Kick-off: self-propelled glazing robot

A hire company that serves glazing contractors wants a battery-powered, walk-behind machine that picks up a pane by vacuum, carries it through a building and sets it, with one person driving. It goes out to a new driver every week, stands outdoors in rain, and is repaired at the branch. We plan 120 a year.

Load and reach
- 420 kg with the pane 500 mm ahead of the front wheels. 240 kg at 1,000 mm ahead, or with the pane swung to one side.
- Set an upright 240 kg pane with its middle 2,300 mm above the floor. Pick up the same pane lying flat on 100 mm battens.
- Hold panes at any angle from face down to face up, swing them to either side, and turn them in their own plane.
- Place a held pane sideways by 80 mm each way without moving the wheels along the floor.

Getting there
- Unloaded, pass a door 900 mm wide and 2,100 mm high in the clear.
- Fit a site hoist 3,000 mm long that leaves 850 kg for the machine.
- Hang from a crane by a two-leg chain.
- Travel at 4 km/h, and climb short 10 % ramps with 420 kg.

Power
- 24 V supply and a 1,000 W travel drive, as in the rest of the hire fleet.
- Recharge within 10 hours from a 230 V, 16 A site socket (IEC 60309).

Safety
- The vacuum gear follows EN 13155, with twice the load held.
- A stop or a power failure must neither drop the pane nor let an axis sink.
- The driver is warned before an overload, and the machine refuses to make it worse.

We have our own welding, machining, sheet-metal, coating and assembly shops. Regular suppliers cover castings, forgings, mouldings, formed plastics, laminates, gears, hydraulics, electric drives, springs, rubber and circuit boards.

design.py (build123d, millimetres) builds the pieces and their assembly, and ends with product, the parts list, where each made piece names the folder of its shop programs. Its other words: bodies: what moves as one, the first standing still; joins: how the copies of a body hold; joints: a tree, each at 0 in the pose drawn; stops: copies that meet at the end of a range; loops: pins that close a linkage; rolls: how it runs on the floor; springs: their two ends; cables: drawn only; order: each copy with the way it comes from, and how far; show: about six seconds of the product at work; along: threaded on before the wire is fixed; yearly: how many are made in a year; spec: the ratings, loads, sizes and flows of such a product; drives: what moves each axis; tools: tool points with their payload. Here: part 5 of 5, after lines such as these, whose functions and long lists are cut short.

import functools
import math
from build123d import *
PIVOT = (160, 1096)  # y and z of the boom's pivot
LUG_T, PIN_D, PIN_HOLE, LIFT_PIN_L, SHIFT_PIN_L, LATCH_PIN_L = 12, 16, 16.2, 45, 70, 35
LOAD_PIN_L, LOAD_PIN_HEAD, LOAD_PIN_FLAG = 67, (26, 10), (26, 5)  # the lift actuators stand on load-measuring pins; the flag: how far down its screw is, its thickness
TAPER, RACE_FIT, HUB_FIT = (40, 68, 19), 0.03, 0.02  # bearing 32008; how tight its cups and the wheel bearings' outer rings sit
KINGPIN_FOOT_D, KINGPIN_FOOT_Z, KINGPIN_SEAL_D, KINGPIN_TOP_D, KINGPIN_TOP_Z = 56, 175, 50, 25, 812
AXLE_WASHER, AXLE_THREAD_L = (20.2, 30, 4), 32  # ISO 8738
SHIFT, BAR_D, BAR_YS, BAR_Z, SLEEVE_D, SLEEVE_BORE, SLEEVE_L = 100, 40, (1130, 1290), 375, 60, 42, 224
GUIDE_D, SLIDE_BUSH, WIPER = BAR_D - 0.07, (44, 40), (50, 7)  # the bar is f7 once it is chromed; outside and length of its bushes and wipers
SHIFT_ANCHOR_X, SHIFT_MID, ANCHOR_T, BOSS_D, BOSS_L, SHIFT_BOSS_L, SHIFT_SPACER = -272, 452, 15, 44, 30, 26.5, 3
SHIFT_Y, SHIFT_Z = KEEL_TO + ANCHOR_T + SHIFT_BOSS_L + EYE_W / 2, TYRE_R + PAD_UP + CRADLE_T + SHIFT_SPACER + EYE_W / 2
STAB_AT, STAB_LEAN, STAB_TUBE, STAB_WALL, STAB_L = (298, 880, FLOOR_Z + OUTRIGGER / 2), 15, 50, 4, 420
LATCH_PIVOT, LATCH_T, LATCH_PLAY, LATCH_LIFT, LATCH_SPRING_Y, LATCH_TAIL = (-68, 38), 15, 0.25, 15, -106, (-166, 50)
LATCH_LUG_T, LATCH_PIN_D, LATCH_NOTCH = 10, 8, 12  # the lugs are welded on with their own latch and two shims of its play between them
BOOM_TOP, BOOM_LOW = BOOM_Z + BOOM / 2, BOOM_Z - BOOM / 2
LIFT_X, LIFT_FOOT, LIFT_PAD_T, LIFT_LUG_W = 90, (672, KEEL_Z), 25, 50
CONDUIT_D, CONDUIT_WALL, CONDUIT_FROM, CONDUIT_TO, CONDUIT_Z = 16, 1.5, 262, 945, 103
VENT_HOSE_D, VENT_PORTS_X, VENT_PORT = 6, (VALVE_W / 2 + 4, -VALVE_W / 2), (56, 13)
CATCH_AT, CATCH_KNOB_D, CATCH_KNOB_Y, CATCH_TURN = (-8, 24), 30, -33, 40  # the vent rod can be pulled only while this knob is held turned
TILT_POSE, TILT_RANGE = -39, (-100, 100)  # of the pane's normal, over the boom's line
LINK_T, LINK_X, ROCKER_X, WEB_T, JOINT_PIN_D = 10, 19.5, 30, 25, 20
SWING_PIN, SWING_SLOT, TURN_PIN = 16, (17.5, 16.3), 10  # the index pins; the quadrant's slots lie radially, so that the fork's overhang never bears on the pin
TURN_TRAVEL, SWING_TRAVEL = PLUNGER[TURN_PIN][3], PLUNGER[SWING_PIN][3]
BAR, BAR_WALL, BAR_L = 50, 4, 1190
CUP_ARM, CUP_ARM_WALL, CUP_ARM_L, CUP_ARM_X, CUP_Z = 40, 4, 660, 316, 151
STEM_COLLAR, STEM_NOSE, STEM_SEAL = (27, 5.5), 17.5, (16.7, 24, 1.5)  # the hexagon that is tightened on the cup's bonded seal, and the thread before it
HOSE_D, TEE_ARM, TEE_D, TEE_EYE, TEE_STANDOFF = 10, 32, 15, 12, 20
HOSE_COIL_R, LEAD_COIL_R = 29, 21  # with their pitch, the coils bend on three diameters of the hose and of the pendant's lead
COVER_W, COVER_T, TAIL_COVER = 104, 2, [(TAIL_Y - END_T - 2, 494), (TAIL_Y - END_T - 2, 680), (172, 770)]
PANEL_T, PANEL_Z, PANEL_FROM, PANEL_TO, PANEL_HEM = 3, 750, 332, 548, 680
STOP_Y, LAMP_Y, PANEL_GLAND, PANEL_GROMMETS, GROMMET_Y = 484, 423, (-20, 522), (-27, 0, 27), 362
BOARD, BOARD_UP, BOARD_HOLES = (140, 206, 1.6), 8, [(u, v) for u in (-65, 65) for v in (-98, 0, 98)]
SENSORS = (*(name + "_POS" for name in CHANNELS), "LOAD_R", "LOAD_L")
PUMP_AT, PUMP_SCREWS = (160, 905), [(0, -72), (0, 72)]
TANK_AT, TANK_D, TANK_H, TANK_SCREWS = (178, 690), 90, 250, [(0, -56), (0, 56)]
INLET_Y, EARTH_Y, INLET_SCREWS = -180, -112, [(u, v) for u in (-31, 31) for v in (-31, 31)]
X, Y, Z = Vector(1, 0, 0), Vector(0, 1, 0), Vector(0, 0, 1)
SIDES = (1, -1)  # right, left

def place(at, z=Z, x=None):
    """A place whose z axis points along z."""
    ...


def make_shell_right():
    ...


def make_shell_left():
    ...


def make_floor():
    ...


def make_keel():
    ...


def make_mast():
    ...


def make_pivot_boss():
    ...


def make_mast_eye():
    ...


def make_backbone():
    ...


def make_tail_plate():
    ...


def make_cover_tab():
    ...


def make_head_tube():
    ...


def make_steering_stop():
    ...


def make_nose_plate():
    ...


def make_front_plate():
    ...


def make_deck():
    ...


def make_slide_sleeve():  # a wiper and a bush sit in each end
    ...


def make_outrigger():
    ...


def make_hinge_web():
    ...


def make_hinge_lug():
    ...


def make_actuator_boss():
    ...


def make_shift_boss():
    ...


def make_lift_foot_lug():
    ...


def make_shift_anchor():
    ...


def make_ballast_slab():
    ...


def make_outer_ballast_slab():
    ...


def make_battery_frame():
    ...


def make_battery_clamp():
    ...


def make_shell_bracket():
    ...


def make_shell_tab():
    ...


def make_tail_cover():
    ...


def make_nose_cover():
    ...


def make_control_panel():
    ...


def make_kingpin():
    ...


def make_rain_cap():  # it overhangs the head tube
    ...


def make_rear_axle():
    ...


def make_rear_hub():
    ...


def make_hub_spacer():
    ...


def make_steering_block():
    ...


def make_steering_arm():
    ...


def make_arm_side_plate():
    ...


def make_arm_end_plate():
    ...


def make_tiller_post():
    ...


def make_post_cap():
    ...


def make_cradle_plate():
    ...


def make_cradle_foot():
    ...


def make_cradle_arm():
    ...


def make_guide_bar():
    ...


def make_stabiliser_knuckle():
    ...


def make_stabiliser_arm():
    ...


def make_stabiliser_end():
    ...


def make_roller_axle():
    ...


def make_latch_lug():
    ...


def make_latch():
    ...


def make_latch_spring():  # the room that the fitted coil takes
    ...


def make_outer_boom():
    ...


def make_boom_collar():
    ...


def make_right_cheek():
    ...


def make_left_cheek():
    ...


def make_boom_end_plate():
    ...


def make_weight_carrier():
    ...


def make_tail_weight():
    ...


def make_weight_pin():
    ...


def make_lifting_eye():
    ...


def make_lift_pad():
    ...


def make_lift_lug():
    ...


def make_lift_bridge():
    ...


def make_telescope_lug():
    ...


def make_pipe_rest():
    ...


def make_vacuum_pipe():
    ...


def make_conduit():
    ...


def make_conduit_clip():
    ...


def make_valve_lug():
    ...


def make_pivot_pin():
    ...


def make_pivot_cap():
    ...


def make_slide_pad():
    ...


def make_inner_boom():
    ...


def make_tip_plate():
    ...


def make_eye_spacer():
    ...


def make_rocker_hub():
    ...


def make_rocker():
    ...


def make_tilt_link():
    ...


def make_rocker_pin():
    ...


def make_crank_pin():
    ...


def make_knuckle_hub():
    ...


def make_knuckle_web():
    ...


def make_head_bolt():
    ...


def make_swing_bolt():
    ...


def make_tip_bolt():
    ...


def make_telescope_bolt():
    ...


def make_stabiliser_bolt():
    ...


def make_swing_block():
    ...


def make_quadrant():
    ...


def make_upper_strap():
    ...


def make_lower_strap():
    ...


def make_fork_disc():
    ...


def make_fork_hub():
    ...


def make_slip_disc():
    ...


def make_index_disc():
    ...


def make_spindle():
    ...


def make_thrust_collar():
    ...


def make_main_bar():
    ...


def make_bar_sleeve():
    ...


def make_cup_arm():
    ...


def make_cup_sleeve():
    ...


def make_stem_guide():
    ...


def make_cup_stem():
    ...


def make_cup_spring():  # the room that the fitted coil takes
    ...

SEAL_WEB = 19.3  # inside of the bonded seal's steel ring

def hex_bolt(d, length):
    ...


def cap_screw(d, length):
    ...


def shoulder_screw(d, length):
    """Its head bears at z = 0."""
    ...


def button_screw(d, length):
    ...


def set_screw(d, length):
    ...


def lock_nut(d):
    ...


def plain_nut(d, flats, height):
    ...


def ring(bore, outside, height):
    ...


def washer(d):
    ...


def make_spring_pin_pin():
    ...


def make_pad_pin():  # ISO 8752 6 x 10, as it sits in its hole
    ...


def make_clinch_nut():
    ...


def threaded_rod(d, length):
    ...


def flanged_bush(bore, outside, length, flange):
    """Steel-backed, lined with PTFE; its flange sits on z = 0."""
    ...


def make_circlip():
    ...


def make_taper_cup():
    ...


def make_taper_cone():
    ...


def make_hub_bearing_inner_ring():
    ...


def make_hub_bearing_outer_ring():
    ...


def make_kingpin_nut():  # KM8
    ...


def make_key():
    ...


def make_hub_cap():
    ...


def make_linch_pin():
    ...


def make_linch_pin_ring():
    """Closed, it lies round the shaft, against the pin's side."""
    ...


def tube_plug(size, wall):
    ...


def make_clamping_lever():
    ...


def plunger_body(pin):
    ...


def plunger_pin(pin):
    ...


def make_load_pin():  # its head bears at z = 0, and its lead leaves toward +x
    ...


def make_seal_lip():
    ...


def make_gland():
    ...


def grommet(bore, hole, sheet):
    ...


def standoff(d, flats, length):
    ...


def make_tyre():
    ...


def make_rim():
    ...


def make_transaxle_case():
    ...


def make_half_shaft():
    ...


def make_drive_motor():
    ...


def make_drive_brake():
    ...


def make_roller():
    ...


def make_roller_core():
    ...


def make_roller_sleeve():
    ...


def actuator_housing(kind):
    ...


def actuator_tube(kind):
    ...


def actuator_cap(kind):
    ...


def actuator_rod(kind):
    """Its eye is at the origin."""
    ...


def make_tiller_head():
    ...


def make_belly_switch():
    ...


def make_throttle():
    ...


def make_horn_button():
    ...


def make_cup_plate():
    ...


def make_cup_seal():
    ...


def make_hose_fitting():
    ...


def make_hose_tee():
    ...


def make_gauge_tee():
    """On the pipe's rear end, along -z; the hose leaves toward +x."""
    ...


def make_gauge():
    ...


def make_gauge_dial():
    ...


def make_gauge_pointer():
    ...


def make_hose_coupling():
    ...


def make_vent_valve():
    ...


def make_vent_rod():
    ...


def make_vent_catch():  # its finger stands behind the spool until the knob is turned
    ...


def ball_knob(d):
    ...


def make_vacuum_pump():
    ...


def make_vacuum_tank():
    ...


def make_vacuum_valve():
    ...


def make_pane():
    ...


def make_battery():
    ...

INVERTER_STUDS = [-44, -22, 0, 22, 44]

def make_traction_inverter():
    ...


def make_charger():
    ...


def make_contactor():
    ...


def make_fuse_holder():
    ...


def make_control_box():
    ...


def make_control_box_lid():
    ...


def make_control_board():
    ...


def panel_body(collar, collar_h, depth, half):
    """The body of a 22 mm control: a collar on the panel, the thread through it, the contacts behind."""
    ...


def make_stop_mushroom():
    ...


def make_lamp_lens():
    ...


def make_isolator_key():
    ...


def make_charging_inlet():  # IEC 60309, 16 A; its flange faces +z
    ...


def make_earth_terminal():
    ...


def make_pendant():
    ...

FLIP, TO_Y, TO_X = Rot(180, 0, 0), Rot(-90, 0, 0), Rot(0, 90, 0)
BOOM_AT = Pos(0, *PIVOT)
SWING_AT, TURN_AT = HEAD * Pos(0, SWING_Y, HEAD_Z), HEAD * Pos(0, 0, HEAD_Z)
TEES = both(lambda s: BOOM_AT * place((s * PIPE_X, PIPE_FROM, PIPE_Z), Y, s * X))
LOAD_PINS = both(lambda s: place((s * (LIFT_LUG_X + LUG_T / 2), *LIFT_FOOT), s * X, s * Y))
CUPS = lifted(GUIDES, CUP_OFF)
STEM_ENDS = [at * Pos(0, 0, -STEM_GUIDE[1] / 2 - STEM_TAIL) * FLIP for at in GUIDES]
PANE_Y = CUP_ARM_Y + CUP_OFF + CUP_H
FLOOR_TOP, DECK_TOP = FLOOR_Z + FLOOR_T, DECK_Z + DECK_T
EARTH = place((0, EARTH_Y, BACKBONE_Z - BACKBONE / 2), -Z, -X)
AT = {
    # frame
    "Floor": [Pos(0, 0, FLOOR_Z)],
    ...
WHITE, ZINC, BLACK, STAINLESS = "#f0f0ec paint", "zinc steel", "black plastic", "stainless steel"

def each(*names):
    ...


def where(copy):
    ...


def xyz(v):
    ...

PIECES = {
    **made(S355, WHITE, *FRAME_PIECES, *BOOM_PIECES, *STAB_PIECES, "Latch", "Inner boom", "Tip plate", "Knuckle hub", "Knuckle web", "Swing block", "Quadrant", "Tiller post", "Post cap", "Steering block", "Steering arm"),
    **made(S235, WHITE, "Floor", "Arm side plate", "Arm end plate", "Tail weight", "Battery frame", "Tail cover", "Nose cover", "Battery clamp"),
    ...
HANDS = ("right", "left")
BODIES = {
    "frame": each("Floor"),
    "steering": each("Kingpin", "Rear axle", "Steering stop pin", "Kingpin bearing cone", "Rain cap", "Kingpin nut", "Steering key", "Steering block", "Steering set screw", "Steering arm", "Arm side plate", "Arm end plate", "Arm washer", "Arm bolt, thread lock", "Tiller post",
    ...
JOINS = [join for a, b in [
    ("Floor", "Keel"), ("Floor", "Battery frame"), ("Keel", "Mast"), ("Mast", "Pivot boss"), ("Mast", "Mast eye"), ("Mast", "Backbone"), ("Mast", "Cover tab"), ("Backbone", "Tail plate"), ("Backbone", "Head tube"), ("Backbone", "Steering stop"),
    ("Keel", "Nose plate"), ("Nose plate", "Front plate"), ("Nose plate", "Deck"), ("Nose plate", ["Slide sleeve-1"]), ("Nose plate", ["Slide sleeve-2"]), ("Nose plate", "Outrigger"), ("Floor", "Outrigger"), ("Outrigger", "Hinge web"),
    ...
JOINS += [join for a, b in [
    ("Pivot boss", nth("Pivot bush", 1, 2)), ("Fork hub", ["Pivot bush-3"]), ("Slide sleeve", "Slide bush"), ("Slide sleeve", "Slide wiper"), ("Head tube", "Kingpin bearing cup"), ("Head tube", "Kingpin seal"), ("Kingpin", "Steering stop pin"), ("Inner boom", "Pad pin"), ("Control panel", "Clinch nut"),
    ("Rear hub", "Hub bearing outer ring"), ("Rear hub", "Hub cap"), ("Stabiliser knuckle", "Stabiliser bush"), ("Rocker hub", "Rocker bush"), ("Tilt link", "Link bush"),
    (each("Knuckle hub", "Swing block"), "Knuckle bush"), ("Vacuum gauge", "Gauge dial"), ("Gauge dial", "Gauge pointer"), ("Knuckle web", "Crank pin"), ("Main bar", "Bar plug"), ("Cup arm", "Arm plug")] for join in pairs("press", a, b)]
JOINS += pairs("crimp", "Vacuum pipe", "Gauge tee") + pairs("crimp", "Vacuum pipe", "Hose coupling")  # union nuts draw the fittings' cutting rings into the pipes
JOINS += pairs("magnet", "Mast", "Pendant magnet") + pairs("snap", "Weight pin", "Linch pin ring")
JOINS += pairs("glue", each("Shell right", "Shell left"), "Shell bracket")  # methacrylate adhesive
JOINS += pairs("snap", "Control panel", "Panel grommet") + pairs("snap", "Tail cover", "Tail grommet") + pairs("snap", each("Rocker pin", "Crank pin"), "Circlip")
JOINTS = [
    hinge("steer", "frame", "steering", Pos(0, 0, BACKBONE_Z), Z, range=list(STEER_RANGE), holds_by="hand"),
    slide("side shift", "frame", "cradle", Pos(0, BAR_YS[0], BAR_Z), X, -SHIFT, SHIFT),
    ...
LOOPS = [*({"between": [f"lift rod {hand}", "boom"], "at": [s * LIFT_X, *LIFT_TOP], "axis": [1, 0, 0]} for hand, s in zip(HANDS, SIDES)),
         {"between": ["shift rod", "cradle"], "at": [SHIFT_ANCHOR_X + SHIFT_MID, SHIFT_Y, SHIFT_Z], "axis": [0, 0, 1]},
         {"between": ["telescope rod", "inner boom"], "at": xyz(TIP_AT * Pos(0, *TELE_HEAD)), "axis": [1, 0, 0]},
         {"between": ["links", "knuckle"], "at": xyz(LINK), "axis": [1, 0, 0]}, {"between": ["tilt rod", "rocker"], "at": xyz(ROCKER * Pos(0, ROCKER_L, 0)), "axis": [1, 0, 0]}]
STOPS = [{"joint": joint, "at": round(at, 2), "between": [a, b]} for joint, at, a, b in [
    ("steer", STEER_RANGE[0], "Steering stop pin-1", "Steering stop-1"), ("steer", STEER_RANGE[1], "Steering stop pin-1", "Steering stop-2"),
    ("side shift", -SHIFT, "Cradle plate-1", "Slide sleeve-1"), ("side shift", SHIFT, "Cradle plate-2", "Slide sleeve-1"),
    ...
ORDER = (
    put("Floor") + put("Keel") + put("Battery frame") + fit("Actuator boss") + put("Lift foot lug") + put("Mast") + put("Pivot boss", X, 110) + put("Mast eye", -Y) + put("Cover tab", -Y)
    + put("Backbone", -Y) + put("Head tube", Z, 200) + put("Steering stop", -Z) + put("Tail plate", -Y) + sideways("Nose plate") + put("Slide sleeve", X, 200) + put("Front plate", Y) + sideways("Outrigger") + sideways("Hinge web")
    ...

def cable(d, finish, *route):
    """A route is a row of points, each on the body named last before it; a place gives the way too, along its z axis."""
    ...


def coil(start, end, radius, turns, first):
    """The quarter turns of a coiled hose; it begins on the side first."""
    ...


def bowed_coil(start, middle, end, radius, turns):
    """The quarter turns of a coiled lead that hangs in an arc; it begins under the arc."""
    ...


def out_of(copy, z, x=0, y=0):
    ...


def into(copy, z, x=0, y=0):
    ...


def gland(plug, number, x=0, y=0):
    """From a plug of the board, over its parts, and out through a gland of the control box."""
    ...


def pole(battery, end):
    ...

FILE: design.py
def stud(k):
    return out_of("Traction inverter-1", 64, INVERTER_STUDS[k], -52)


def signal(x):
    return out_of("Traction inverter-1", 66, x, 48)


def up_through(grommet_number, y=0):
    return [out_of(f"Panel grommet-{grommet_number}", z, 0, y) for z in (-10, 8)]


def out_of_tee(number, towards):
    """From a hose's end, straight out to the mouth of the tee's arm."""
    at = where(f"Hose tee-{number}") * Pos(0, TEE_EYE, TEE_D / 2)
    return [at * place(towards * out, towards) for out in (TEE_ARM / 4, TEE_ARM)]


def into_tee(number, towards):
    return [at * FLIP for at in out_of_tee(number, towards)[::-1]]


def ferrule(side):
    """The ends of the sleeve in which a vacuum hose passes the mast's head."""
    start, end = Vector(side * 46, 307, 990), Vector(side * 58, 292, 1020)
    return place(start, end - start), place(end, end - start)


def cup_port(number):
    return into(f"Hose fitting-{number}", 22)


SHEATH, PALE, RED, BLUE, GREEN = "black rubber", "#d9d7d0 rubber", "#b0202a rubber", "#24409a rubber", "#6fa82a rubber"
TILT_LOOP = ["boom", place((58, PIVOT[0] + CONDUIT_TO, PIVOT[1] + CONDUIT_Z), Y), (62, 1181, 1167), (72, 1244, 1109), (76, 1320, 983), (72, 1446, 875), "tilt case", (60, 1584, 803), (45, 1652, 860), (18, 1670, 931)]
TILLER_WRAP = (-24, -556, 1066), (-42, -290, 985)
PANEL_GLAND_COPY = each("Cable gland")[-1]
MAST_LOOP = [(0, 372, 815), (-10, 420, 842), (-36, 464, 860), (-62, 470, 900), (-42, 422, 940), (0, 330, 985)]  # the slack of the telescope's and the tilt's leads for the whole lift

# Supply: two batteries of 12 V and 100 Ah in series, 24 V. They are charged with 15 A from the 230 V inlet, through a fuse of 25 A; the charger locks travel while it is plugged in.
#   The inlet's earth goes to the charger's case and, on the green lead, to the frame.
#   Traction rail, 24 V, 42 A rated and 125 A peak, on 25 mm2: plus pole, main fuse 125 A, isolator, contactor, inverter (150 A), minus pole.
#   Actuator rail, 24 V, 26 A peak, on 6 mm2: contactor, fuse 40 A, the board's drive terminal, and there two groups with a fuse of 20 A each.
#   Control rail, 24 V, 7 A peak, on 2.5 mm2: isolator, fuse 15 A, the board's control terminal. There each vacuum circuit (4 A), the alarm (2 A), the logic (2 A) and the key line (3 A) has a fuse of its own.
#     The stop buttons leave it live, so that the pumps and the alarm keep the load.
# Key line: its fuse, the panel's stop button, the pendant's stop button, then the coils of all the actuators' relays and, on the inverter lead, the inverter's key input.
#   It powers the inverter's logic, which closes the contactor. Either button opens it: the contactor drops and takes the power from travel and actuators, the relays drop, the brake closes.
# Travel motor: the inverter's U, V and W, on three cores of 16 mm2. Its brake and Hall encoder: the inverter's signal plug, on one lead.
# Throttles, belly switch and horn: the inverter's signal plug, on the pale tiller lead. Contactor coil: the inverter's contactor output.
# Lift right and telescope (first group), lift left, tilt and side shift (second group), 9 to 15 A: a pair of reversing relays each, on a lead of 2 x 2.5 mm2 with three cores for the potentiometer.
#   The end switches lie in the motor's circuit, inside each actuator. The relays switch without current; each group's MOSFET then ramps the motor, and a shunt cuts it off when it stalls.
#   The board runs one axis at a time, and keeps the two lift actuators in step by their potentiometers and their two MOSFETs.
#   From the same readings it keeps the head clear of the floor and the nose, and the cups between straight down and straight up.
# Load pins under the lift actuators: two analogue inputs, on a lead each. With lift, telescope and tilt they give the load, which is held to the chart: 420 kg drawn in, falling to 240 kg at full reach.
#   At 90 % of it the alarm sounds; at 100 % every move that adds to the moment is blocked. Full travel speed is released to the inverter only with less than half of it; else it creeps at 1 km/h.
# Pumps (2 A), valves, vacuum switches: the board's MOSFET outputs and inputs, on a lead each. Alarm lamp: a MOSFET output, on the panel lead.
# Pendant: 24 V, RS-485 and the key line, on the pale coiled lead of 3 m.
# Cable ties hold the leads to the frame every 200 mm; they are not drawn
CABLES = [
    cable(10, SHEATH, pole(1, 0), (150, 296, 445), (80, 245, 455), (-80, 245, 455), (-150, 296, 445), pole(2, 1) * FLIP),
    cable(10, RED, pole(2, 0), (-205, 600, 440), (-245, 680, 425), (-232, 760, 340), into("Fuse holder-1", 48, -18)),
    cable(10, RED, out_of("Fuse holder-1", 48, 18), (-155, 796, 380), (-145, 800, 510), (-72, 800, 578), (-16, 755, 584), into("Isolator body-1", -46, -5) * FLIP),
    cable(10, RED, into("Isolator body-1", -46, 5), (37, 755, 590), (81, 803, 570), (145, 800, 510), (158, 796, 380), into("Contactor-1", 96, -14)),
    cable(10, RED, out_of("Contactor-1", 96, 14), (232, 760, 360), (247, 680, 430), (235, 540, 480), (175, 400, 505), stud(4) * FLIP),
    cable(10, SHEATH, stud(3), (170, 380, 470), (190, 470, 462), (182, 548, 445), pole(1, 1) * FLIP),
    *(cable(8, SHEATH, stud(k), (150 + 9 * k, 325 + 12 * k, 438 + 2 * k), (118, 440 + 4 * k, 408 + 10 * k), (30 + 4 * k, 560, 400 + 10 * k), (14, 720, 395 + 10 * k), (14, 940, 385 + 10 * k), (20 - 2 * k, 1016 + 9 * k, 320 + 4 * k),
            (-40, 1014 + 5 * k, 232 + 14 * k), "cradle", (-107 + 12 * k, 1028, 278), place((-107 + 12 * k, 1069, 298), Y)) for k in range(3)),
    cable(6, SHEATH, signal(22), (140, 360, 580), (90, 470, 500), (-10, 580, 420), (-14, 940, 390), (-14, 1012, 320), (-70, 1016, 205), "cradle", (-150, 1020, 215), place((-166, 1047, 229), Y)),
    cable(5, SHEATH, signal(12), (165, 340, 580), (240, 540, 510), (256, 690, 440), (225, 765, 350), (205, 780, 290), place((175, 795, 240), -Z)),
    cable(4, SHEATH, *gland("Inverter", 5, 0, -2.4), (33, 700, 512), (40, 520, 600), (110, 400, 625), (138, 330, 600), signal(2) * FLIP),
    cable(7, PALE, "steering", place((-22, -556, 1112), (0, -1, -0.6)), (-23, -573, 1088), *(place(end, Vector(TILLER_WRAP[1]) - Vector(TILLER_WRAP[0])) for end in TILLER_WRAP), (-48, -215, 900), (-50, -120, 830), (-54, -20, 825),
          "frame", (-42, 75, 810), into("Tail grommet-1", 8), into("Tail grommet-1", -10), (0, 150, 705), (75, 188, 698), (135, 248, 655), signal(-20) * FLIP),
    cable(4, PALE, "steering", *coil(*TILLER_WRAP, 5.5, 36, Z.cross(Vector(TILLER_WRAP[1]) - Vector(TILLER_WRAP[0])))),  # spiral wrap
    cable(8, SHEATH, place((0, INLET_Y + 22, 496), Y), (-23, -115, 469), (-59, -71, 437), (-72, 20, 440), (-78, 200, 440), (-78, 290, 418), where("Charger-1") * place((25, -72, 34), Y)),
    cable(5, RED, where("Charger-1") * place((-15, -72, 34), -Y), (-95, 380, 428), (-150, 480, 430), (-222, 600, 420), (-234, 690, 400), (-215, 762, 318), (-230, 788, 223), place((-205, 795, 185), X)),
    cable(5, SHEATH, where("Charger-1") * place((-35, -72, 34), -Y), (-70, 420, 440), (0, 470, 450), (150, 540, 440), pole(1, 1) * FLIP),
    cable(4, SHEATH, where("Charger-1") * place((30, 72, 34), Y), (-76, 238, 680), (-30, 172, 708), (70, 180, 708), (130, 258, 650), signal(-10) * FLIP),
    cable(3.5, GREEN, place((-10, INLET_Y + 20, 500), Y), (-32, -136, 497), (-40, -116, 511), EARTH * place((14, 0, 2.85), -X)),
    cable(4.8, RED, out_of("Contactor-1", 96, 14), (180, 822, 330), (120, 806, 440), (60, 803, 462), (-60, 803, 462), (-120, 806, 440), (-140, 826, 300), (-146, 836, 220), place((-150, 815, 185), -Y)),
    cable(3.6, RED, into("Isolator body-1", -46, 5), (5, 775, 575), (-60, 812, 560), (-135, 808, 505), (-146, 810, 380), (-156, 834, 240), place((-162, 815, 185), -Y)),
    cable(4.8, RED, *gland("Drive in", 10, 2.5), (-170, 1038, 492), (-228, 990, 470), (-232, 890, 380), (-190, 842, 250), place((-175, 815, 185), -Y)),
    cable(4.8, SHEATH, *gland("Drive in", 10, -2.5), (-170, 1032, 498), (-236, 960, 490), (-250, 720, 470), (-200, 600, 490), (-110, 545, 482), (60, 540, 475), (160, 565, 445), pole(1, 1) * FLIP),
    cable(3.6, RED, *gland("Control in", 11, 2), (-70, 1120, 486), (-150, 1090, 480), (-226, 1010, 460), (-226, 890, 372), (-196, 846, 250), place((-188, 815, 185), -Y)),
    cable(3.6, SHEATH, *gland("Control in", 11, -2), (-70, 1114, 490), (-150, 1082, 490), (-232, 965, 484), (-246, 720, 464), (-200, 600, 484), (-110, 545, 476), (60, 540, 469), (160, 560, 442), pole(1, 1) * FLIP),
    *(cable(3, SHEATH, *gland(f"LOAD_{hand}", number, 0, -3.4), (s * 118, 992, 480), (s * 108, 930, 462), (s * 104, 806, 456), (s * 100, 800, 260), (s * 118, 745, 215), *round_to,
            pin * place((LOAD_PIN_HEAD[0] / 2 + 6, 0, LOAD_PIN_HEAD[1] / 2), -X))
      for hand, s, number, pin, round_to in zip("RL", SIDES, (7, 9), LOAD_PINS, ([], [(-123, 690, 186), (-123, 648, 190), (-123, 632, 214)]))),
    *(cable(7, SHEATH, *gland(f"LIFT_{hand[0].upper()}", number), (s * 49, 777, 505), (s * 70, 773, 559), f"lift case {hand}", (s * 96, 754, 555), place((s * LIFT_X, 738, 508), -Z)) for hand, s, number in zip(HANDS, SIDES, (6, 1))),
    cable(7, SHEATH, *gland("SHIFT", 8), (135, 1062, 482), (100, 1100, 458), (-100, 1100, 456), (-205, 1060, 456), (-222, 1005, 420), "shift case", (SHIFT_ANCHOR_X + 76, SHIFT_Y + 6, 360), place((SHIFT_ANCHOR_X + 104, SHIFT_Y, SHIFT_Z + 33), -Z)),
    *(cable(4, SHEATH, *gland(f"PUMP_{hand}", number, 2.2), (s * 180, 1002, 486), (s * 208, 950, 478), (s * 208, 895, 475), place((s * 187, 870, 475), -s * X)) for hand, s, number in zip("RL", SIDES, (7, 9))),
    *(cable(4, SHEATH, *gland(f"VALVE_{hand}", number, -2.2), (s * 185, 1004, 494), (s * 218, 940, 498), (s * 222, 720, 490), place((s * 192, 675, 476), -s * X)) for hand, s, number in zip("RL", SIDES, (7, 9))),
    cable(4, SHEATH, *gland("Stop button", 5, 2.2, 1.4), (36, 700, 520), (22, 520, 640), place((5, STOP_Y, PANEL_Z - 46), Z)),
    cable(4, SHEATH, *gland("ALARM", 5, -2.2, 1.4), (31, 700, 520), (14, 470, 635), place((0, LAMP_Y, PANEL_Z - 40), Z)),
    cable(7, PALE, *gland("Pendant", 2), (-34, 700, 520), (-24, 550, 650), out_of(PANEL_GLAND_COPY, -12), out_of(PANEL_GLAND_COPY, 25), (-27, 505, 818), (-49, 489, 822),
          *bowed_coil((-94, 475, 805), (-195, 420, 750), (-110, 370, 835), LEAD_COIL_R, 21.5), (-72, 344, 851), where("Pendant-1") * place((-46, -45, 22), X)),
    cable(7, SHEATH, *gland("TELE", 3), (-11, 680, 505), (-4, 430, 590), *up_through(2, -3.8), *MAST_LOOP, "boom", (0, 322, 1022), place((0, 345, 1056), (0, 1, 0.8))),
    cable(7, SHEATH, *gland("TILT", 4), (11, 680, 505), (4, 440, 585), *up_through(2, 3.8), *MAST_LOOP, "boom", (30, 300, 1040), (44, 285, 1090), (44, 335, 1135), (48, 382, 1172), place((58, PIVOT[0] + CONDUIT_FROM, PIVOT[1] + CONDUIT_Z), Y), *TILT_LOOP,
          place((0, 1662, 972), (0, -1, 1))),
    *(cable(2, PALE, *gland(plug, number, 0, 3.6)[:3]) for plug, number in (*zip(SENSORS, (6, 3, 1, 4, 8)), ("VACUUM_R", 7), ("VACUUM_L", 9))),  # signal cores of those leads
    cable(18, SHEATH, *MAST_LOOP), cable(18, SHEATH, *TILT_LOOP),  # spiral wrap
    # Vacuum, blue circuit on the right and red on the left: pump, tank and valve, hose, gauge, pipe, coil, tee, and two cups across the frame's diagonal.
    # A thin hose joins each gauge tee to the hand valve, which lets the air in when the pane is fixed.
    *(cable(HOSE_D, SHEATH, place((s * PUMP_AT[0], PUMP_AT[1] - 6, DECK_TOP + 69), -Y), (s * 168, 830, 513), (s * 178, 785, 465), place((s * TANK_AT[0], TANK_AT[1] + 46, 440), -Y)) for s in SIDES),
    *(cable(15, SHEATH, place((s * TANK_AT[0], TANK_AT[1] - 46, 440), -Y), (s * 151, 567, 496), (s * 60, 470, 590), (s * 27, 378, 680), *up_through(2 + s), (s * 27, 335, 835), (s * 27, 312, 920), *ferrule(s), (s * 82, 255, 1058),
            "boom", (s * 96, 208, 1130), (s * 100, 214, 1198), (s * 102, 268, 1258), (s * 110, 375, 1305), place((s * 92, 447, 1324), (-s, 0.9, 0))) for s in SIDES),
    *(cable(20, ZINC, *ferrule(s)) for s in SIDES),
    *(cable(VENT_HOSE_D, SHEATH, "boom", where("Vent valve-1") * place((x, *VENT_PORT), s * X), *((BOOM_AT * Pos(s * u, v, BOOM_TOP + w)).position for u, v, w in ((54, 8, 8), (38, 110, 7), (35, 238, 7), (12, 303, 17))),
            tee * place((-12, 0, -20), X)) for s, x, tee in zip(SIDES, VENT_PORTS_X, TEES)),
    # The four cup hoses have the slack for any tilt and swing with half a turn of the cup frame each way.
    cable(HOSE_D, BLUE, "boom", out_of("Hose coupling-1", 78), (52, 1470, 1329), "inner boom", (84, 1554, 1322), *coil((88, 1532, 1275), (88, 1606, 1010), HOSE_COIL_R, 7.25, X), (37, 1540, 942), (-4, 1468, 927), (-74, 1500, 1000), *into_tee(2, -X)),
    cable(HOSE_D, BLUE, "inner boom", *out_of_tee(2, Y), (-55, 1667, 981), (20, 1700, 972), (165, 1715, 1030), (240, 1728, 1148), (232, 1825, 1230), (262, 1925, 1272), "cup frame", (292, 2124, 1292), (312, 2260, 1295),
          (338, 2362, 1272), cup_port(1)),
    cable(HOSE_D, BLUE, "inner boom", *out_of_tee(2, X), *coil((-104, 1750, 1052), (-280, 2020, 1080), HOSE_COIL_R, 5, Z), "cup frame", (-300, 2112, 1085), cup_port(4)),
    cable(HOSE_D, RED, "boom", out_of("Hose coupling-2", 78), (-77, 1444, 1324), "inner boom", (-72, 1470, 1342), *coil((-44, 1480, 1326), (-20, 1900, 1326), HOSE_COIL_R, 11, Z),
          (42, 1940, 1326), (80, 1966, 1250), *into_tee(1, Y)),  # it arches 15 clear of the tip plate's edge
    cable(HOSE_D, RED, "inner boom", *out_of_tee(1, X), (110, 2095, 1215), (170, 2050, 1222), "cup frame", (250, 1915, 1226), (350, 1850, 1218), (410, 1880, 1165), (385, 2040, 1080), cup_port(2)),
    cable(HOSE_D, RED, "inner boom", *out_of_tee(1, -X), (70, 1995, 1040), (0, 2075, 965), (-150, 2110, 1000), "cup frame", (-290, 2050, 1130), (-380, 2150, 1240), (-380, 2300, 1275), cup_port(3)),
]


if __name__ == "__main__":
    assembly = Compound(children=[
        *[at * make_floor() for at in AT["Floor"]],  # Floor
        *[at * make_keel() for at in AT["Keel"]],  # Keel
        *[at * make_mast() for at in AT["Mast"]],  # Mast
        *[at * make_pivot_boss() for at in AT["Pivot boss"]],  # Pivot boss
        *[at * make_mast_eye() for at in AT["Mast eye"]],  # Mast eye
        *[at * make_backbone() for at in AT["Backbone"]],  # Backbone
        *[at * make_tail_plate() for at in AT["Tail plate"]],  # Tail plate
        *[at * make_cover_tab() for at in AT["Cover tab"]],  # Cover tab
        *[at * make_head_tube() for at in AT["Head tube"]],  # Head tube
        *[at * make_steering_stop() for at in AT["Steering stop"]],  # Steering stop
        *[at * make_nose_plate() for at in AT["Nose plate"]],  # Nose plate
        *[at * make_front_plate() for at in AT["Front plate"]],  # Front plate
        *[at * make_deck() for at in AT["Deck"]],  # Deck
        *[at * make_slide_sleeve() for at in AT["Slide sleeve"]],  # Slide sleeve
        *[at * make_outrigger() for at in AT["Outrigger"]],  # Outrigger
        *[at * make_hinge_web() for at in AT["Hinge web"]],  # Hinge web
        *[at * make_hinge_lug() for at in AT["Hinge lug"]],  # Hinge lug
        *[at * make_actuator_boss() for at in AT["Actuator boss"]],  # Actuator boss
        *[at * make_lift_foot_lug() for at in AT["Lift foot lug"]],  # Lift foot lug
        *[at * make_shift_anchor() for at in AT["Shift anchor"]],  # Shift anchor
        *[at * make_shift_boss() for at in AT["Shift boss"]],  # Shift boss
        *[at * make_shell_tab() for at in AT["Shell tab"]],  # Shell tab
        *[at * flanged_bush(30, 34, 26, 42) for at in AT["Pivot bush"]],  # Pivot bush
        *[at * ring(BAR_D, *SLIDE_BUSH) for at in AT["Slide bush"]],  # Slide bush
        *[at * ring(GUIDE_D, *WIPER) for at in AT["Slide wiper"]],  # Slide wiper
        *[at * make_ballast_slab() for at in AT["Ballast slab"]],  # Ballast slab
        *[at * make_outer_ballast_slab() for at in AT["Outer ballast slab"]],  # Outer ballast slab
        *[at * threaded_rod(16, 470) for at in AT["Ballast rod"]],  # Ballast rod
        *[at * washer(16) for at in AT["Ballast washer"]],  # Ballast washer
        *[at * lock_nut(16) for at in AT["Ballast nut"]],  # Ballast nut
        *[at * make_kingpin() for at in AT["Kingpin"]],  # Kingpin
        *[at * make_rear_axle() for at in AT["Rear axle"]],  # Rear axle
        *[at * make_spring_pin_pin() for at in AT["Steering stop pin"]],  # Steering stop pin
        *[at * make_taper_cup() for at in AT["Kingpin bearing cup"]],  # Kingpin bearing cup
        *[at * make_taper_cone() for at in AT["Kingpin bearing cone"]],  # Kingpin bearing cone
        *[at * ring(KINGPIN_SEAL_D, TAPER[1], 8) for at in AT["Kingpin seal"]],  # Kingpin seal
        *[at * make_rain_cap() for at in AT["Rain cap"]],  # Rain cap
        *[at * make_kingpin_nut() for at in AT["Kingpin nut"]],  # Kingpin nut
        *[at * make_key() for at in AT["Steering key"]],  # Steering key
        *[at * make_steering_block() for at in AT["Steering block"]],  # Steering block
        *[at * set_screw(6, 20) for at in AT["Steering set screw"]],  # Steering set screw
        *[at * make_steering_arm() for at in AT["Steering arm"]],  # Steering arm
        *[at * make_arm_side_plate() for at in AT["Arm side plate"]],  # Arm side plate
        *[at * make_arm_end_plate() for at in AT["Arm end plate"]],  # Arm end plate
        *[at * washer(10) for at in AT["Arm washer"]],  # Arm washer
        *[at * hex_bolt(10, 25) for at in AT["Arm bolt, thread lock"]],  # Arm bolt, thread lock
        *[at * make_tiller_post() for at in AT["Tiller post"]],  # Tiller post
        *[at * make_post_cap() for at in AT["Post cap"]],  # Post cap
        *[at * hex_bolt(10, 90) for at in AT["Post bolt"]],  # Post bolt
        *[at * washer(10) for at in AT["Post washer"]],  # Post washer
        *[at * lock_nut(10) for at in AT["Post nut"]],  # Post nut
        *[at * make_tiller_head() for at in AT["Tiller head"]],  # Tiller head
        *[at * make_belly_switch() for at in AT["Belly switch"]],  # Belly switch
        *[at * make_throttle() for at in AT["Throttle"]],  # Throttle
        *[at * make_horn_button() for at in AT["Horn button"]],  # Horn button
        *[at * cap_screw(8, 20) for at in AT["Tiller screw, thread lock"]],  # Tiller screw, thread lock
        *[at * make_rear_hub() for at in AT["Rear hub"]],  # Rear hub
        *[at * make_hub_bearing_outer_ring() for at in AT["Hub bearing outer ring"]],  # Hub bearing outer ring
        *[at * make_hub_bearing_inner_ring() for at in AT["Hub bearing inner ring"]],  # Hub bearing inner ring
        *[at * make_hub_spacer() for at in AT["Hub spacer"]],  # Hub spacer
        *[at * ring(*AXLE_WASHER) for at in AT["Axle washer"]],  # Axle washer
        *[at * lock_nut(20) for at in AT["Axle nut"]],  # Axle nut
        *[at * make_hub_cap() for at in AT["Hub cap"]],  # Hub cap
        *[at * make_tyre() for at in AT["Tyre"]],  # Tyre
        *[at * make_rim() for at in AT["Rim"]],  # Rim
        *[at * hex_bolt(12, 20) for at in AT["Wheel bolt, thread lock"]],  # Wheel bolt, thread lock
        *[at * make_guide_bar() for at in AT["Guide bar"]],  # Guide bar
        *[at * make_cradle_plate() for at in AT["Cradle plate"]],  # Cradle plate
        *[at * make_cradle_arm() for at in AT["Cradle arm"]],  # Cradle arm
        *[at * make_cradle_foot() for at in AT["Cradle foot"]],  # Cradle foot
        *[at * hex_bolt(16, 40) for at in AT["Cradle bolt, thread lock"]],  # Cradle bolt, thread lock
        *[at * make_transaxle_case() for at in AT["Transaxle case"]],  # Transaxle case
        *[at * make_drive_motor() for at in AT["Drive motor"]],  # Drive motor
        *[at * make_drive_brake() for at in AT["Drive brake"]],  # Drive brake
        *[at * make_half_shaft() for at in AT["Half shaft"]],  # Half shaft
        *[at * hex_bolt(12, 35) for at in AT["Axle bolt, thread lock"]],  # Axle bolt, thread lock
        *[at * shoulder_screw(PIN_D, SHIFT_PIN_L) for at in AT["Shift anchor bolt"]],  # Shift anchor bolt
        *[at * shoulder_screw(PIN_D, SHIFT_PIN_L) for at in AT["Shift rod bolt"]],  # Shift rod bolt
        *[at * washer(16) for at in AT["Shift spacer"]],  # Shift spacer
        *[at * washer(12) for at in AT["Shift washer"]],  # Shift washer
        *[at * lock_nut(12) for at in AT["Shift nut"]],  # Shift nut
        *[at * make_stabiliser_knuckle() for at in AT["Stabiliser knuckle"]],  # Stabiliser knuckle
        *[at * make_stabiliser_arm() for at in AT["Stabiliser arm"]],  # Stabiliser arm
        *[at * make_stabiliser_end() for at in AT["Stabiliser end"]],  # Stabiliser end
        *[at * flanged_bush(16, 18, 17, 24) for at in AT["Stabiliser bush"]],  # Stabiliser bush
        *[at * make_stabiliser_bolt() for at in AT["Stabiliser bolt"]],  # Stabiliser bolt
        *[at * washer(12) for at in AT["Stabiliser washer"]],  # Stabiliser washer
        *[at * lock_nut(12) for at in AT["Stabiliser nut"]],  # Stabiliser nut
        *[at * make_roller_axle() for at in AT["Roller axle"]],  # Roller axle
        *[at * make_roller_sleeve() for at in AT["Roller sleeve"]],  # Roller sleeve
        *[at * make_roller_core() for at in AT["Roller core"]],  # Roller core
        *[at * make_roller() for at in AT["Roller"]],  # Roller
        *[at * ring(8.4, 28, 2) for at in AT["Roller washer"]],  # Roller washer
        *[at * button_screw(8, 16) for at in AT["Roller screw, thread lock"]],  # Roller screw, thread lock
        *[at * make_latch_lug() for at in AT["Latch lug"]],  # Latch lug
        *[at * make_latch() for at in AT["Latch"]],  # Latch
        *[at * shoulder_screw(LATCH_PIN_D, LATCH_PIN_L) for at in AT["Latch bolt"]],  # Latch bolt
        *[at * washer(6) for at in AT["Latch washer"]],  # Latch washer
        *[at * lock_nut(6) for at in AT["Latch nut"]],  # Latch nut
        *[at * make_latch_spring() for at in AT["Latch spring"]],  # Latch spring
        *[at * cap_screw(4, 6) for at in AT["Spring seat screw"]],  # Spring seat screw
        *[at * make_outer_boom() for at in AT["Outer boom"]],  # Outer boom
        *[at * make_boom_collar() for at in AT["Boom collar"]],  # Boom collar
        *[at * make_right_cheek() for at in AT["Right cheek"]],  # Right cheek
        *[at * make_left_cheek() for at in AT["Left cheek"]],  # Left cheek
        *[at * make_boom_end_plate() for at in AT["Boom end plate"]],  # Boom end plate
        *[at * make_weight_carrier() for at in AT["Weight carrier"]],  # Weight carrier
        *[at * make_tail_weight() for at in AT["Tail weight"]],  # Tail weight
        *[at * make_weight_pin() for at in AT["Weight pin"]],  # Weight pin
        *[at * make_linch_pin() for at in AT["Linch pin"]],  # Linch pin
        *[at * make_linch_pin_ring() for at in AT["Linch pin ring"]],  # Linch pin ring
        *[at * make_lifting_eye() for at in AT["Lifting eye"]],  # Lifting eye
        *[at * make_lift_pad() for at in AT["Lift pad"]],  # Lift pad
        *[at * make_lift_lug() for at in AT["Lift lug"]],  # Lift lug
        *[at * make_lift_bridge() for at in AT["Lift bridge"]],  # Lift bridge
        *[at * make_telescope_lug() for at in AT["Telescope lug"]],  # Telescope lug
        *[at * make_pipe_rest() for at in AT["Pipe rest"]],  # Pipe rest
        *[at * make_vacuum_pipe() for at in AT["Vacuum pipe"]],  # Vacuum pipe
        *[at * make_conduit() for at in AT["Conduit"]],  # Conduit
        *[at * make_conduit_clip() for at in AT["Conduit clip"]],  # Conduit clip
        *[at * make_valve_lug() for at in AT["Valve lug"]],  # Valve lug
        *[at * make_pivot_pin() for at in AT["Pivot pin"]],  # Pivot pin
        *[at * make_pivot_cap() for at in AT["Pivot cap"]],  # Pivot cap
        *[at * button_screw(10, 25) for at in AT["Pivot screw, thread lock"]],  # Pivot screw, thread lock
        *[at * shoulder_screw(PIN_D, LIFT_PIN_L) for at in AT["Lift bolt"]],  # Lift bolt
        *[at * make_load_pin() for at in AT["Load pin"]],  # Load pin
        *[at * cap_screw(6, 16) for at in AT["Load pin screw, thread lock"]],  # Load pin screw, thread lock
        *[at * make_telescope_bolt() for at in AT["Telescope bolt"]],  # Telescope bolt
        *[at * washer(12) for at in AT["Telescope washer"]],  # Telescope washer
        *[at * lock_nut(12) for at in AT["Telescope nut"]],  # Telescope nut
        *[at * make_slide_pad() for at in AT["Slide pad"]],  # Slide pad
        *[at * button_screw(6, 8) for at in AT["Pad screw, thread lock"]],  # Pad screw, thread lock
        *[at * make_pad_pin() for at in AT["Pad pin"]],  # Pad pin
        *[at * make_gauge_tee() for at in AT["Gauge tee"]],  # Gauge tee
        *[at * make_gauge() for at in AT["Vacuum gauge"]],  # Vacuum gauge
        *[at * make_gauge_dial() for at in AT["Gauge dial"]],  # Gauge dial
        *[at * make_gauge_pointer() for at in AT["Gauge pointer"]],  # Gauge pointer
        *[at * make_hose_coupling() for at in AT["Hose coupling"]],  # Hose coupling
        *[at * make_vent_valve() for at in AT["Vent valve"]],  # Vent valve
        *[at * make_vent_rod() for at in AT["Vent rod"]],  # Vent rod
        *[at * ball_knob(20) for at in AT["Vent knob"]],  # Vent knob
        *[at * make_vent_catch() for at in AT["Vent catch"]],  # Vent catch
        *[at * ball_knob(CATCH_KNOB_D) for at in AT["Catch knob"]],  # Catch knob
        *[at * button_screw(6, 16) for at in AT["Valve screw"]],  # Valve screw
        *[at * actuator_housing("Lift") for at in AT["Lift actuator housing"]],  # Lift actuator housing
        *[at * actuator_housing("Telescope") for at in AT["Telescope actuator housing"]],  # Telescope actuator housing
        *[at * actuator_housing("Tilt") for at in AT["Tilt actuator housing"]],  # Tilt actuator housing
        *[at * actuator_housing("Shift") for at in AT["Shift actuator housing"]],  # Shift actuator housing
        *[at * actuator_tube("Lift") for at in AT["Lift actuator tube"]],  # Lift actuator tube
        *[at * actuator_tube("Telescope") for at in AT["Telescope actuator tube"]],  # Telescope actuator tube
        *[at * actuator_tube("Tilt") for at in AT["Tilt actuator tube"]],  # Tilt actuator tube
        *[at * actuator_tube("Shift") for at in AT["Shift actuator tube"]],  # Shift actuator tube
        *[at * actuator_cap("Lift") for at in AT["Lift actuator cap"]],  # Lift actuator cap
        *[at * actuator_cap("Telescope") for at in AT["Telescope actuator cap"]],  # Telescope actuator cap
        *[at * actuator_cap("Tilt") for at in AT["Tilt actuator cap"]],  # Tilt actuator cap
        *[at * actuator_cap("Shift") for at in AT["Shift actuator cap"]],  # Shift actuator cap
        *[at * actuator_rod("Lift") for at in AT["Lift actuator rod"]],  # Lift actuator rod
        *[at * actuator_rod("Telescope") for at in AT["Telescope actuator rod"]],  # Telescope actuator rod
        *[at * actuator_rod("Tilt") for at in AT["Tilt actuator rod"]],  # Tilt actuator rod
        *[at * actuator_rod("Shift") for at in AT["Shift actuator rod"]],  # Shift actuator rod
        *[at * make_inner_boom() for at in AT["Inner boom"]],  # Inner boom
        *[at * make_tip_plate() for at in AT["Tip plate"]],  # Tip plate
        *[at * make_eye_spacer() for at in AT["Eye spacer"]],  # Eye spacer
        *[at * make_tip_bolt() for at in AT["Tip bolt"]],  # Tip bolt
        *[at * washer(12) for at in AT["Tip washer"]],  # Tip washer
        *[at * lock_nut(12) for at in AT["Tip nut"]],  # Tip nut
        *[at * standoff(4, 7, TEE_STANDOFF) for at in AT["Tee standoff"]],  # Tee standoff
        *[at * make_hose_tee() for at in AT["Hose tee"]],  # Hose tee
        *[at * cap_screw(4, 20) for at in AT["Tee screw, thread lock"]],  # Tee screw, thread lock
        *[at * make_rocker_hub() for at in AT["Rocker hub"]],  # Rocker hub
        *[at * make_rocker() for at in AT["Rocker"]],  # Rocker
        *[at * flanged_bush(16, 18, 17, 24) for at in AT["Rocker bush"]],  # Rocker bush
        *[at * make_rocker_pin() for at in AT["Rocker pin"]],  # Rocker pin
        *[at * make_tilt_link() for at in AT["Tilt link"]],  # Tilt link
        *[at * ring(20.06, 23, LINK_T) for at in AT["Link bush"]],  # Link bush
        *[at * make_crank_pin() for at in AT["Crank pin"]],  # Crank pin
        *[at * make_circlip() for at in AT["Circlip"]],  # Circlip
        *[at * make_knuckle_hub() for at in AT["Knuckle hub"]],  # Knuckle hub
        *[at * make_knuckle_web() for at in AT["Knuckle web"]],  # Knuckle web
        *[at * ring(20.2, 28, 1.5) for at in AT["Link shim"]],  # Link shim
        *[at * make_swing_block() for at in AT["Swing block"]],  # Swing block
        *[at * make_quadrant() for at in AT["Quadrant"]],  # Quadrant
        *[at * cap_screw(6, 10) for at in AT["Swing stop screw, thread lock"]],  # Swing stop screw, thread lock
        *[at * flanged_bush(20, 23, 21.5, 30) for at in AT["Knuckle bush"]],  # Knuckle bush
        *[at * make_head_bolt() for at in AT["Head bolt"]],  # Head bolt
        *[at * make_swing_bolt() for at in AT["Swing bolt"]],  # Swing bolt
        *[at * washer(16) for at in AT["Head washer"]],  # Head washer
        *[at * lock_nut(16) for at in AT["Head nut"]],  # Head nut
        *[at * make_upper_strap() for at in AT["Upper strap"]],  # Upper strap
        *[at * make_lower_strap() for at in AT["Lower strap"]],  # Lower strap
        *[at * make_fork_disc() for at in AT["Fork disc"]],  # Fork disc
        *[at * make_fork_hub() for at in AT["Fork hub"]],  # Fork hub
        *[at * make_slip_disc() for at in AT["Slip disc"]],  # Slip disc
        *[at * plunger_body(SWING_PIN) for at in AT["Swing plunger body"]],  # Swing plunger body
        *[at * plunger_pin(SWING_PIN) for at in AT["Swing plunger pin"]],  # Swing plunger pin
        *[at * plunger_body(TURN_PIN) for at in AT["Plunger body"]],  # Plunger body
        *[at * plunger_pin(TURN_PIN) for at in AT["Plunger pin"]],  # Plunger pin
        *[at * make_index_disc() for at in AT["Index disc"]],  # Index disc
        *[at * make_spindle() for at in AT["Spindle"]],  # Spindle
        *[at * make_thrust_collar() for at in AT["Thrust collar"]],  # Thrust collar
        *[at * lock_nut(20) for at in AT["Spindle nut"]],  # Spindle nut
        *[at * make_main_bar() for at in AT["Main bar"]],  # Main bar
        *[at * tube_plug(BAR, BAR_WALL) for at in AT["Bar plug"]],  # Bar plug
        *[at * make_bar_sleeve() for at in AT["Bar sleeve"]],  # Bar sleeve
        *[at * make_cup_arm() for at in AT["Cup arm"]],  # Cup arm
        *[at * tube_plug(CUP_ARM, CUP_ARM_WALL) for at in AT["Arm plug"]],  # Arm plug
        *[at * cap_screw(4, 6) for at in AT["Stop screw, thread lock"]],  # Stop screw, thread lock
        *[at * make_cup_sleeve() for at in AT["Cup sleeve"]],  # Cup sleeve
        *[at * make_stem_guide() for at in AT["Stem guide"]],  # Stem guide
        *[at * plain_nut(8, 14, 6.5) for at in AT["Weld nut"]],  # Weld nut
        *[at * make_clamping_lever() for at in AT["Clamping lever"]],  # Clamping lever
        *[at * make_cup_stem() for at in AT["Cup stem"]],  # Cup stem
        *[at * make_cup_spring() for at in AT["Cup spring"]],  # Cup spring
        *[at * washer(16) for at in AT["Stem washer"]],  # Stem washer
        *[at * lock_nut(16) for at in AT["Stem nut"]],  # Stem nut
        *[at * make_hose_fitting() for at in AT["Hose fitting"]],  # Hose fitting
        *[at * ring(SEAL_WEB, *STEM_SEAL[1:]) for at in AT["Cup seal ring"]],  # Cup seal ring
        *[at * make_seal_lip() for at in AT["Cup seal lip"]],  # Cup seal lip
        *[at * make_cup_plate() for at in AT["Cup plate"]],  # Cup plate
        *[at * make_cup_seal() for at in AT["Suction cup"]],  # Suction cup
        *[at * make_pane() for at in AT["Pane"]],  # Pane
        *[at * make_battery() for at in AT["Battery"]],  # Battery
        *[at * make_battery_frame() for at in AT["Battery frame"]],  # Battery frame
        *[at * make_battery_clamp() for at in AT["Battery clamp"]],  # Battery clamp
        *[at * hex_bolt(8, 100) for at in AT["Battery bolt"]],  # Battery bolt
        *[at * make_traction_inverter() for at in AT["Traction inverter"]],  # Traction inverter
        *[at * make_charger() for at in AT["Charger"]],  # Charger
        *[at * cap_screw(6, 16) for at in AT["Unit screw"]],  # Unit screw
        *[at * make_charging_inlet() for at in AT["Charging inlet"]],  # Charging inlet
        *[at * cap_screw(6, 12) for at in AT["Inlet screw, thread lock"]],  # Inlet screw, thread lock
        *[at * make_earth_terminal() for at in AT["Earth terminal"]],  # Earth terminal
        *[at * cap_screw(6, 10) for at in AT["Earth screw"]],  # Earth screw
        *[at * make_contactor() for at in AT["Contactor"]],  # Contactor
        *[at * make_fuse_holder() for at in AT["Fuse holder"]],  # Fuse holder
        *[at * make_vacuum_tank() for at in AT["Vacuum tank"]],  # Vacuum tank
        *[at * make_vacuum_valve() for at in AT["Vacuum valve"]],  # Vacuum valve
        *[at * make_vacuum_pump() for at in AT["Vacuum pump"]],  # Vacuum pump
        *[at * cap_screw(6, 10) for at in AT["Foot screw, thread lock"]],  # Foot screw, thread lock
        *[at * make_control_box() for at in AT["Control box"]],  # Control box
        *[at * cap_screw(5, 10) for at in AT["Box screw"]],  # Box screw
        *[at * standoff(3, 5.5, BOARD_UP) for at in AT["Board spacer"]],  # Board spacer
        *[at * make_control_board() for at in AT["Control board"]],  # Control board
        *[at * cap_screw(3, 6) for at in AT["Board screw"]],  # Board screw
        *[at * make_control_box_lid() for at in AT["Control box lid"]],  # Control box lid
        *[at * cap_screw(5, 25) for at in AT["Lid screw"]],  # Lid screw
        *[at * make_gland() for at in AT["Cable gland"]],  # Cable gland
        *[at * plain_nut(16, 22, 5) for at in AT["Gland nut"]],  # Gland nut
        *[at * make_pendant() for at in AT["Pendant"]],  # Pendant
        *[at * ring(0, 40, 8) for at in AT["Pendant magnet"]],  # Pendant magnet
        *[at * make_control_panel() for at in AT["Control panel"]],  # Control panel
        *[at * button_screw(6, 10) for at in AT["Panel screw, thread lock"]],  # Panel screw, thread lock
        *[at * make_clinch_nut() for at in AT["Clinch nut"]],  # Clinch nut
        *[at * grommet(16, 22, PANEL_T) for at in AT["Panel grommet"]],  # Panel grommet
        *[at * panel_body(29.5, 11, 30, 7.5) for at in AT["Emergency stop body"]],  # Emergency stop body
        *[at * make_stop_mushroom() for at in AT["Emergency stop button"]],  # Emergency stop button

        *[at * panel_body(30, 8, 24, 7.5) for at in AT["Alarm lamp body"]],  # Alarm lamp body
        *[at * make_lamp_lens() for at in AT["Alarm lamp lens"]],  # Alarm lamp lens
        *[at * panel_body(36, 12, 30, 7.5) for at in AT["Isolator body"]],  # Isolator body
        *[at * make_isolator_key() for at in AT["Isolator key"]],  # Isolator key
        *[at * ring(22, 29, 6) for at in AT["Panel nut"]],  # Panel nut
        *[at * make_shell_right() for at in AT["Shell right"]],  # Shell right
        *[at * make_shell_left() for at in AT["Shell left"]],  # Shell left
        *[at * make_shell_bracket() for at in AT["Shell bracket"]],  # Shell bracket
        *[at * washer(6) for at in AT["Shell washer"]],  # Shell washer
        *[at * hex_bolt(6, 16) for at in AT["Shell screw, nylon patch"]],  # Shell screw, nylon patch
        *[at * make_tail_cover() for at in AT["Tail cover"]],  # Tail cover
        *[at * grommet(10, 18, COVER_T) for at in AT["Tail grommet"]],  # Tail grommet
        *[at * make_nose_cover() for at in AT["Nose cover"]],  # Nose cover
        *[at * button_screw(6, 10) for at in AT["Cover screw, thread lock"]],  # Cover screw, thread lock
    ])

product = {
    "name": "Robby 420 self-propelled glazing robot",
    "yearly": 120,
    "pieces": PIECES,
    "bodies": BODIES,
    "joins": JOINS,
    "joints": JOINTS,
    "loops": LOOPS,
    "stops": STOPS,
    "springs": [*({"copy": f"Latch spring-{k + 1}", "from": [f"stabiliser {hand}", xyz(at)], "to": [f"latch {hand}", xyz(at * Pos(0, 0, LATCH_TAIL[1] - STAB_TUBE / 2))]}
                  for k, (hand, at) in enumerate(zip(HANDS, AT["Latch spring"])))],
    "rolls": {"along": [0, 1, 0], "wheels": [[f"{end} {hand} wheel", f"Tyre-{2 * n + k + 1}"] for n, end in enumerate(("front", "rear")) for k, hand in enumerate(HANDS)]},
    "drives": [
        *({"joint": f"front {hand} wheel", "by": ["Drive motor-1", f"Half shaft-{k + 1}"], "rated": 70, "peak": 250, "speed": 390, "brake": True} for k, hand in enumerate(HANDS)),  # one motor turns both through the differential
        {"joint": "side shift", "by": ["Shift actuator housing-1", "Shift actuator rod-1"], "rated": 6800, "peak": 8500, "speed": 10, "brake": True},
        {"joint": "lift", "by": ["Lift actuator housing-1", "Lift actuator rod-1"], "rated": 12000, "peak": 15000, "speed": 0.8, "brake": True},
        {"joint": "telescope", "by": ["Telescope actuator housing-1", "Telescope actuator rod-1"], "rated": 6800, "peak": 8500, "speed": 15, "brake": True},
        {"joint": "tilt", "by": ["Tilt actuator housing-1", "Tilt actuator rod-1"], "rated": 2500, "peak": 3100, "speed": 2.3, "brake": True}],  # on a lever of 100, with the pane upright; it falls to 40 at the range's end
    "tools": [{"on": "Suction cup-1", "at": xyz(TURN_AT * Pos(0, PANE_Y, 0)), "payload_kg": 420}],
    "cables": CABLES,
    "order": ORDER,
    "show": [{"move": {"telescope": -400, "tilt": -TILT_POSE, "lift": 6}, "seconds": 1.4},
             {"move": {"roll": 500, "steer": 25}, "seconds": 1.2},
             {"move": {"steer": 0, "lift": 30, "tilt": -TILT_POSE - 30, "telescope": 60}, "seconds": 1.8},
             {"move": {"rotation lock": TURN_TRAVEL, "swing lock": SWING_TRAVEL}, "seconds": 0.2},
             {"move": {"rotation": 90, "swing": 45}, "seconds": 1.2},
             {"move": {"side shift": 80}, "seconds": 0.8}],
    "spec": {"grams": 730000, "size": [None, None, 1420], "volts": 24, "watts": 1000, "use": "vehicle, outdoor",
             "flows": [{"of": "air", "bar": 0.75, "in": xyz(cup * Pos(0, 0, 12)), "out": xyz(end * Pos(0, 0, -12)), "bore": 6} for cup, end in zip(CUPS[:1], STEM_ENDS)]},
}
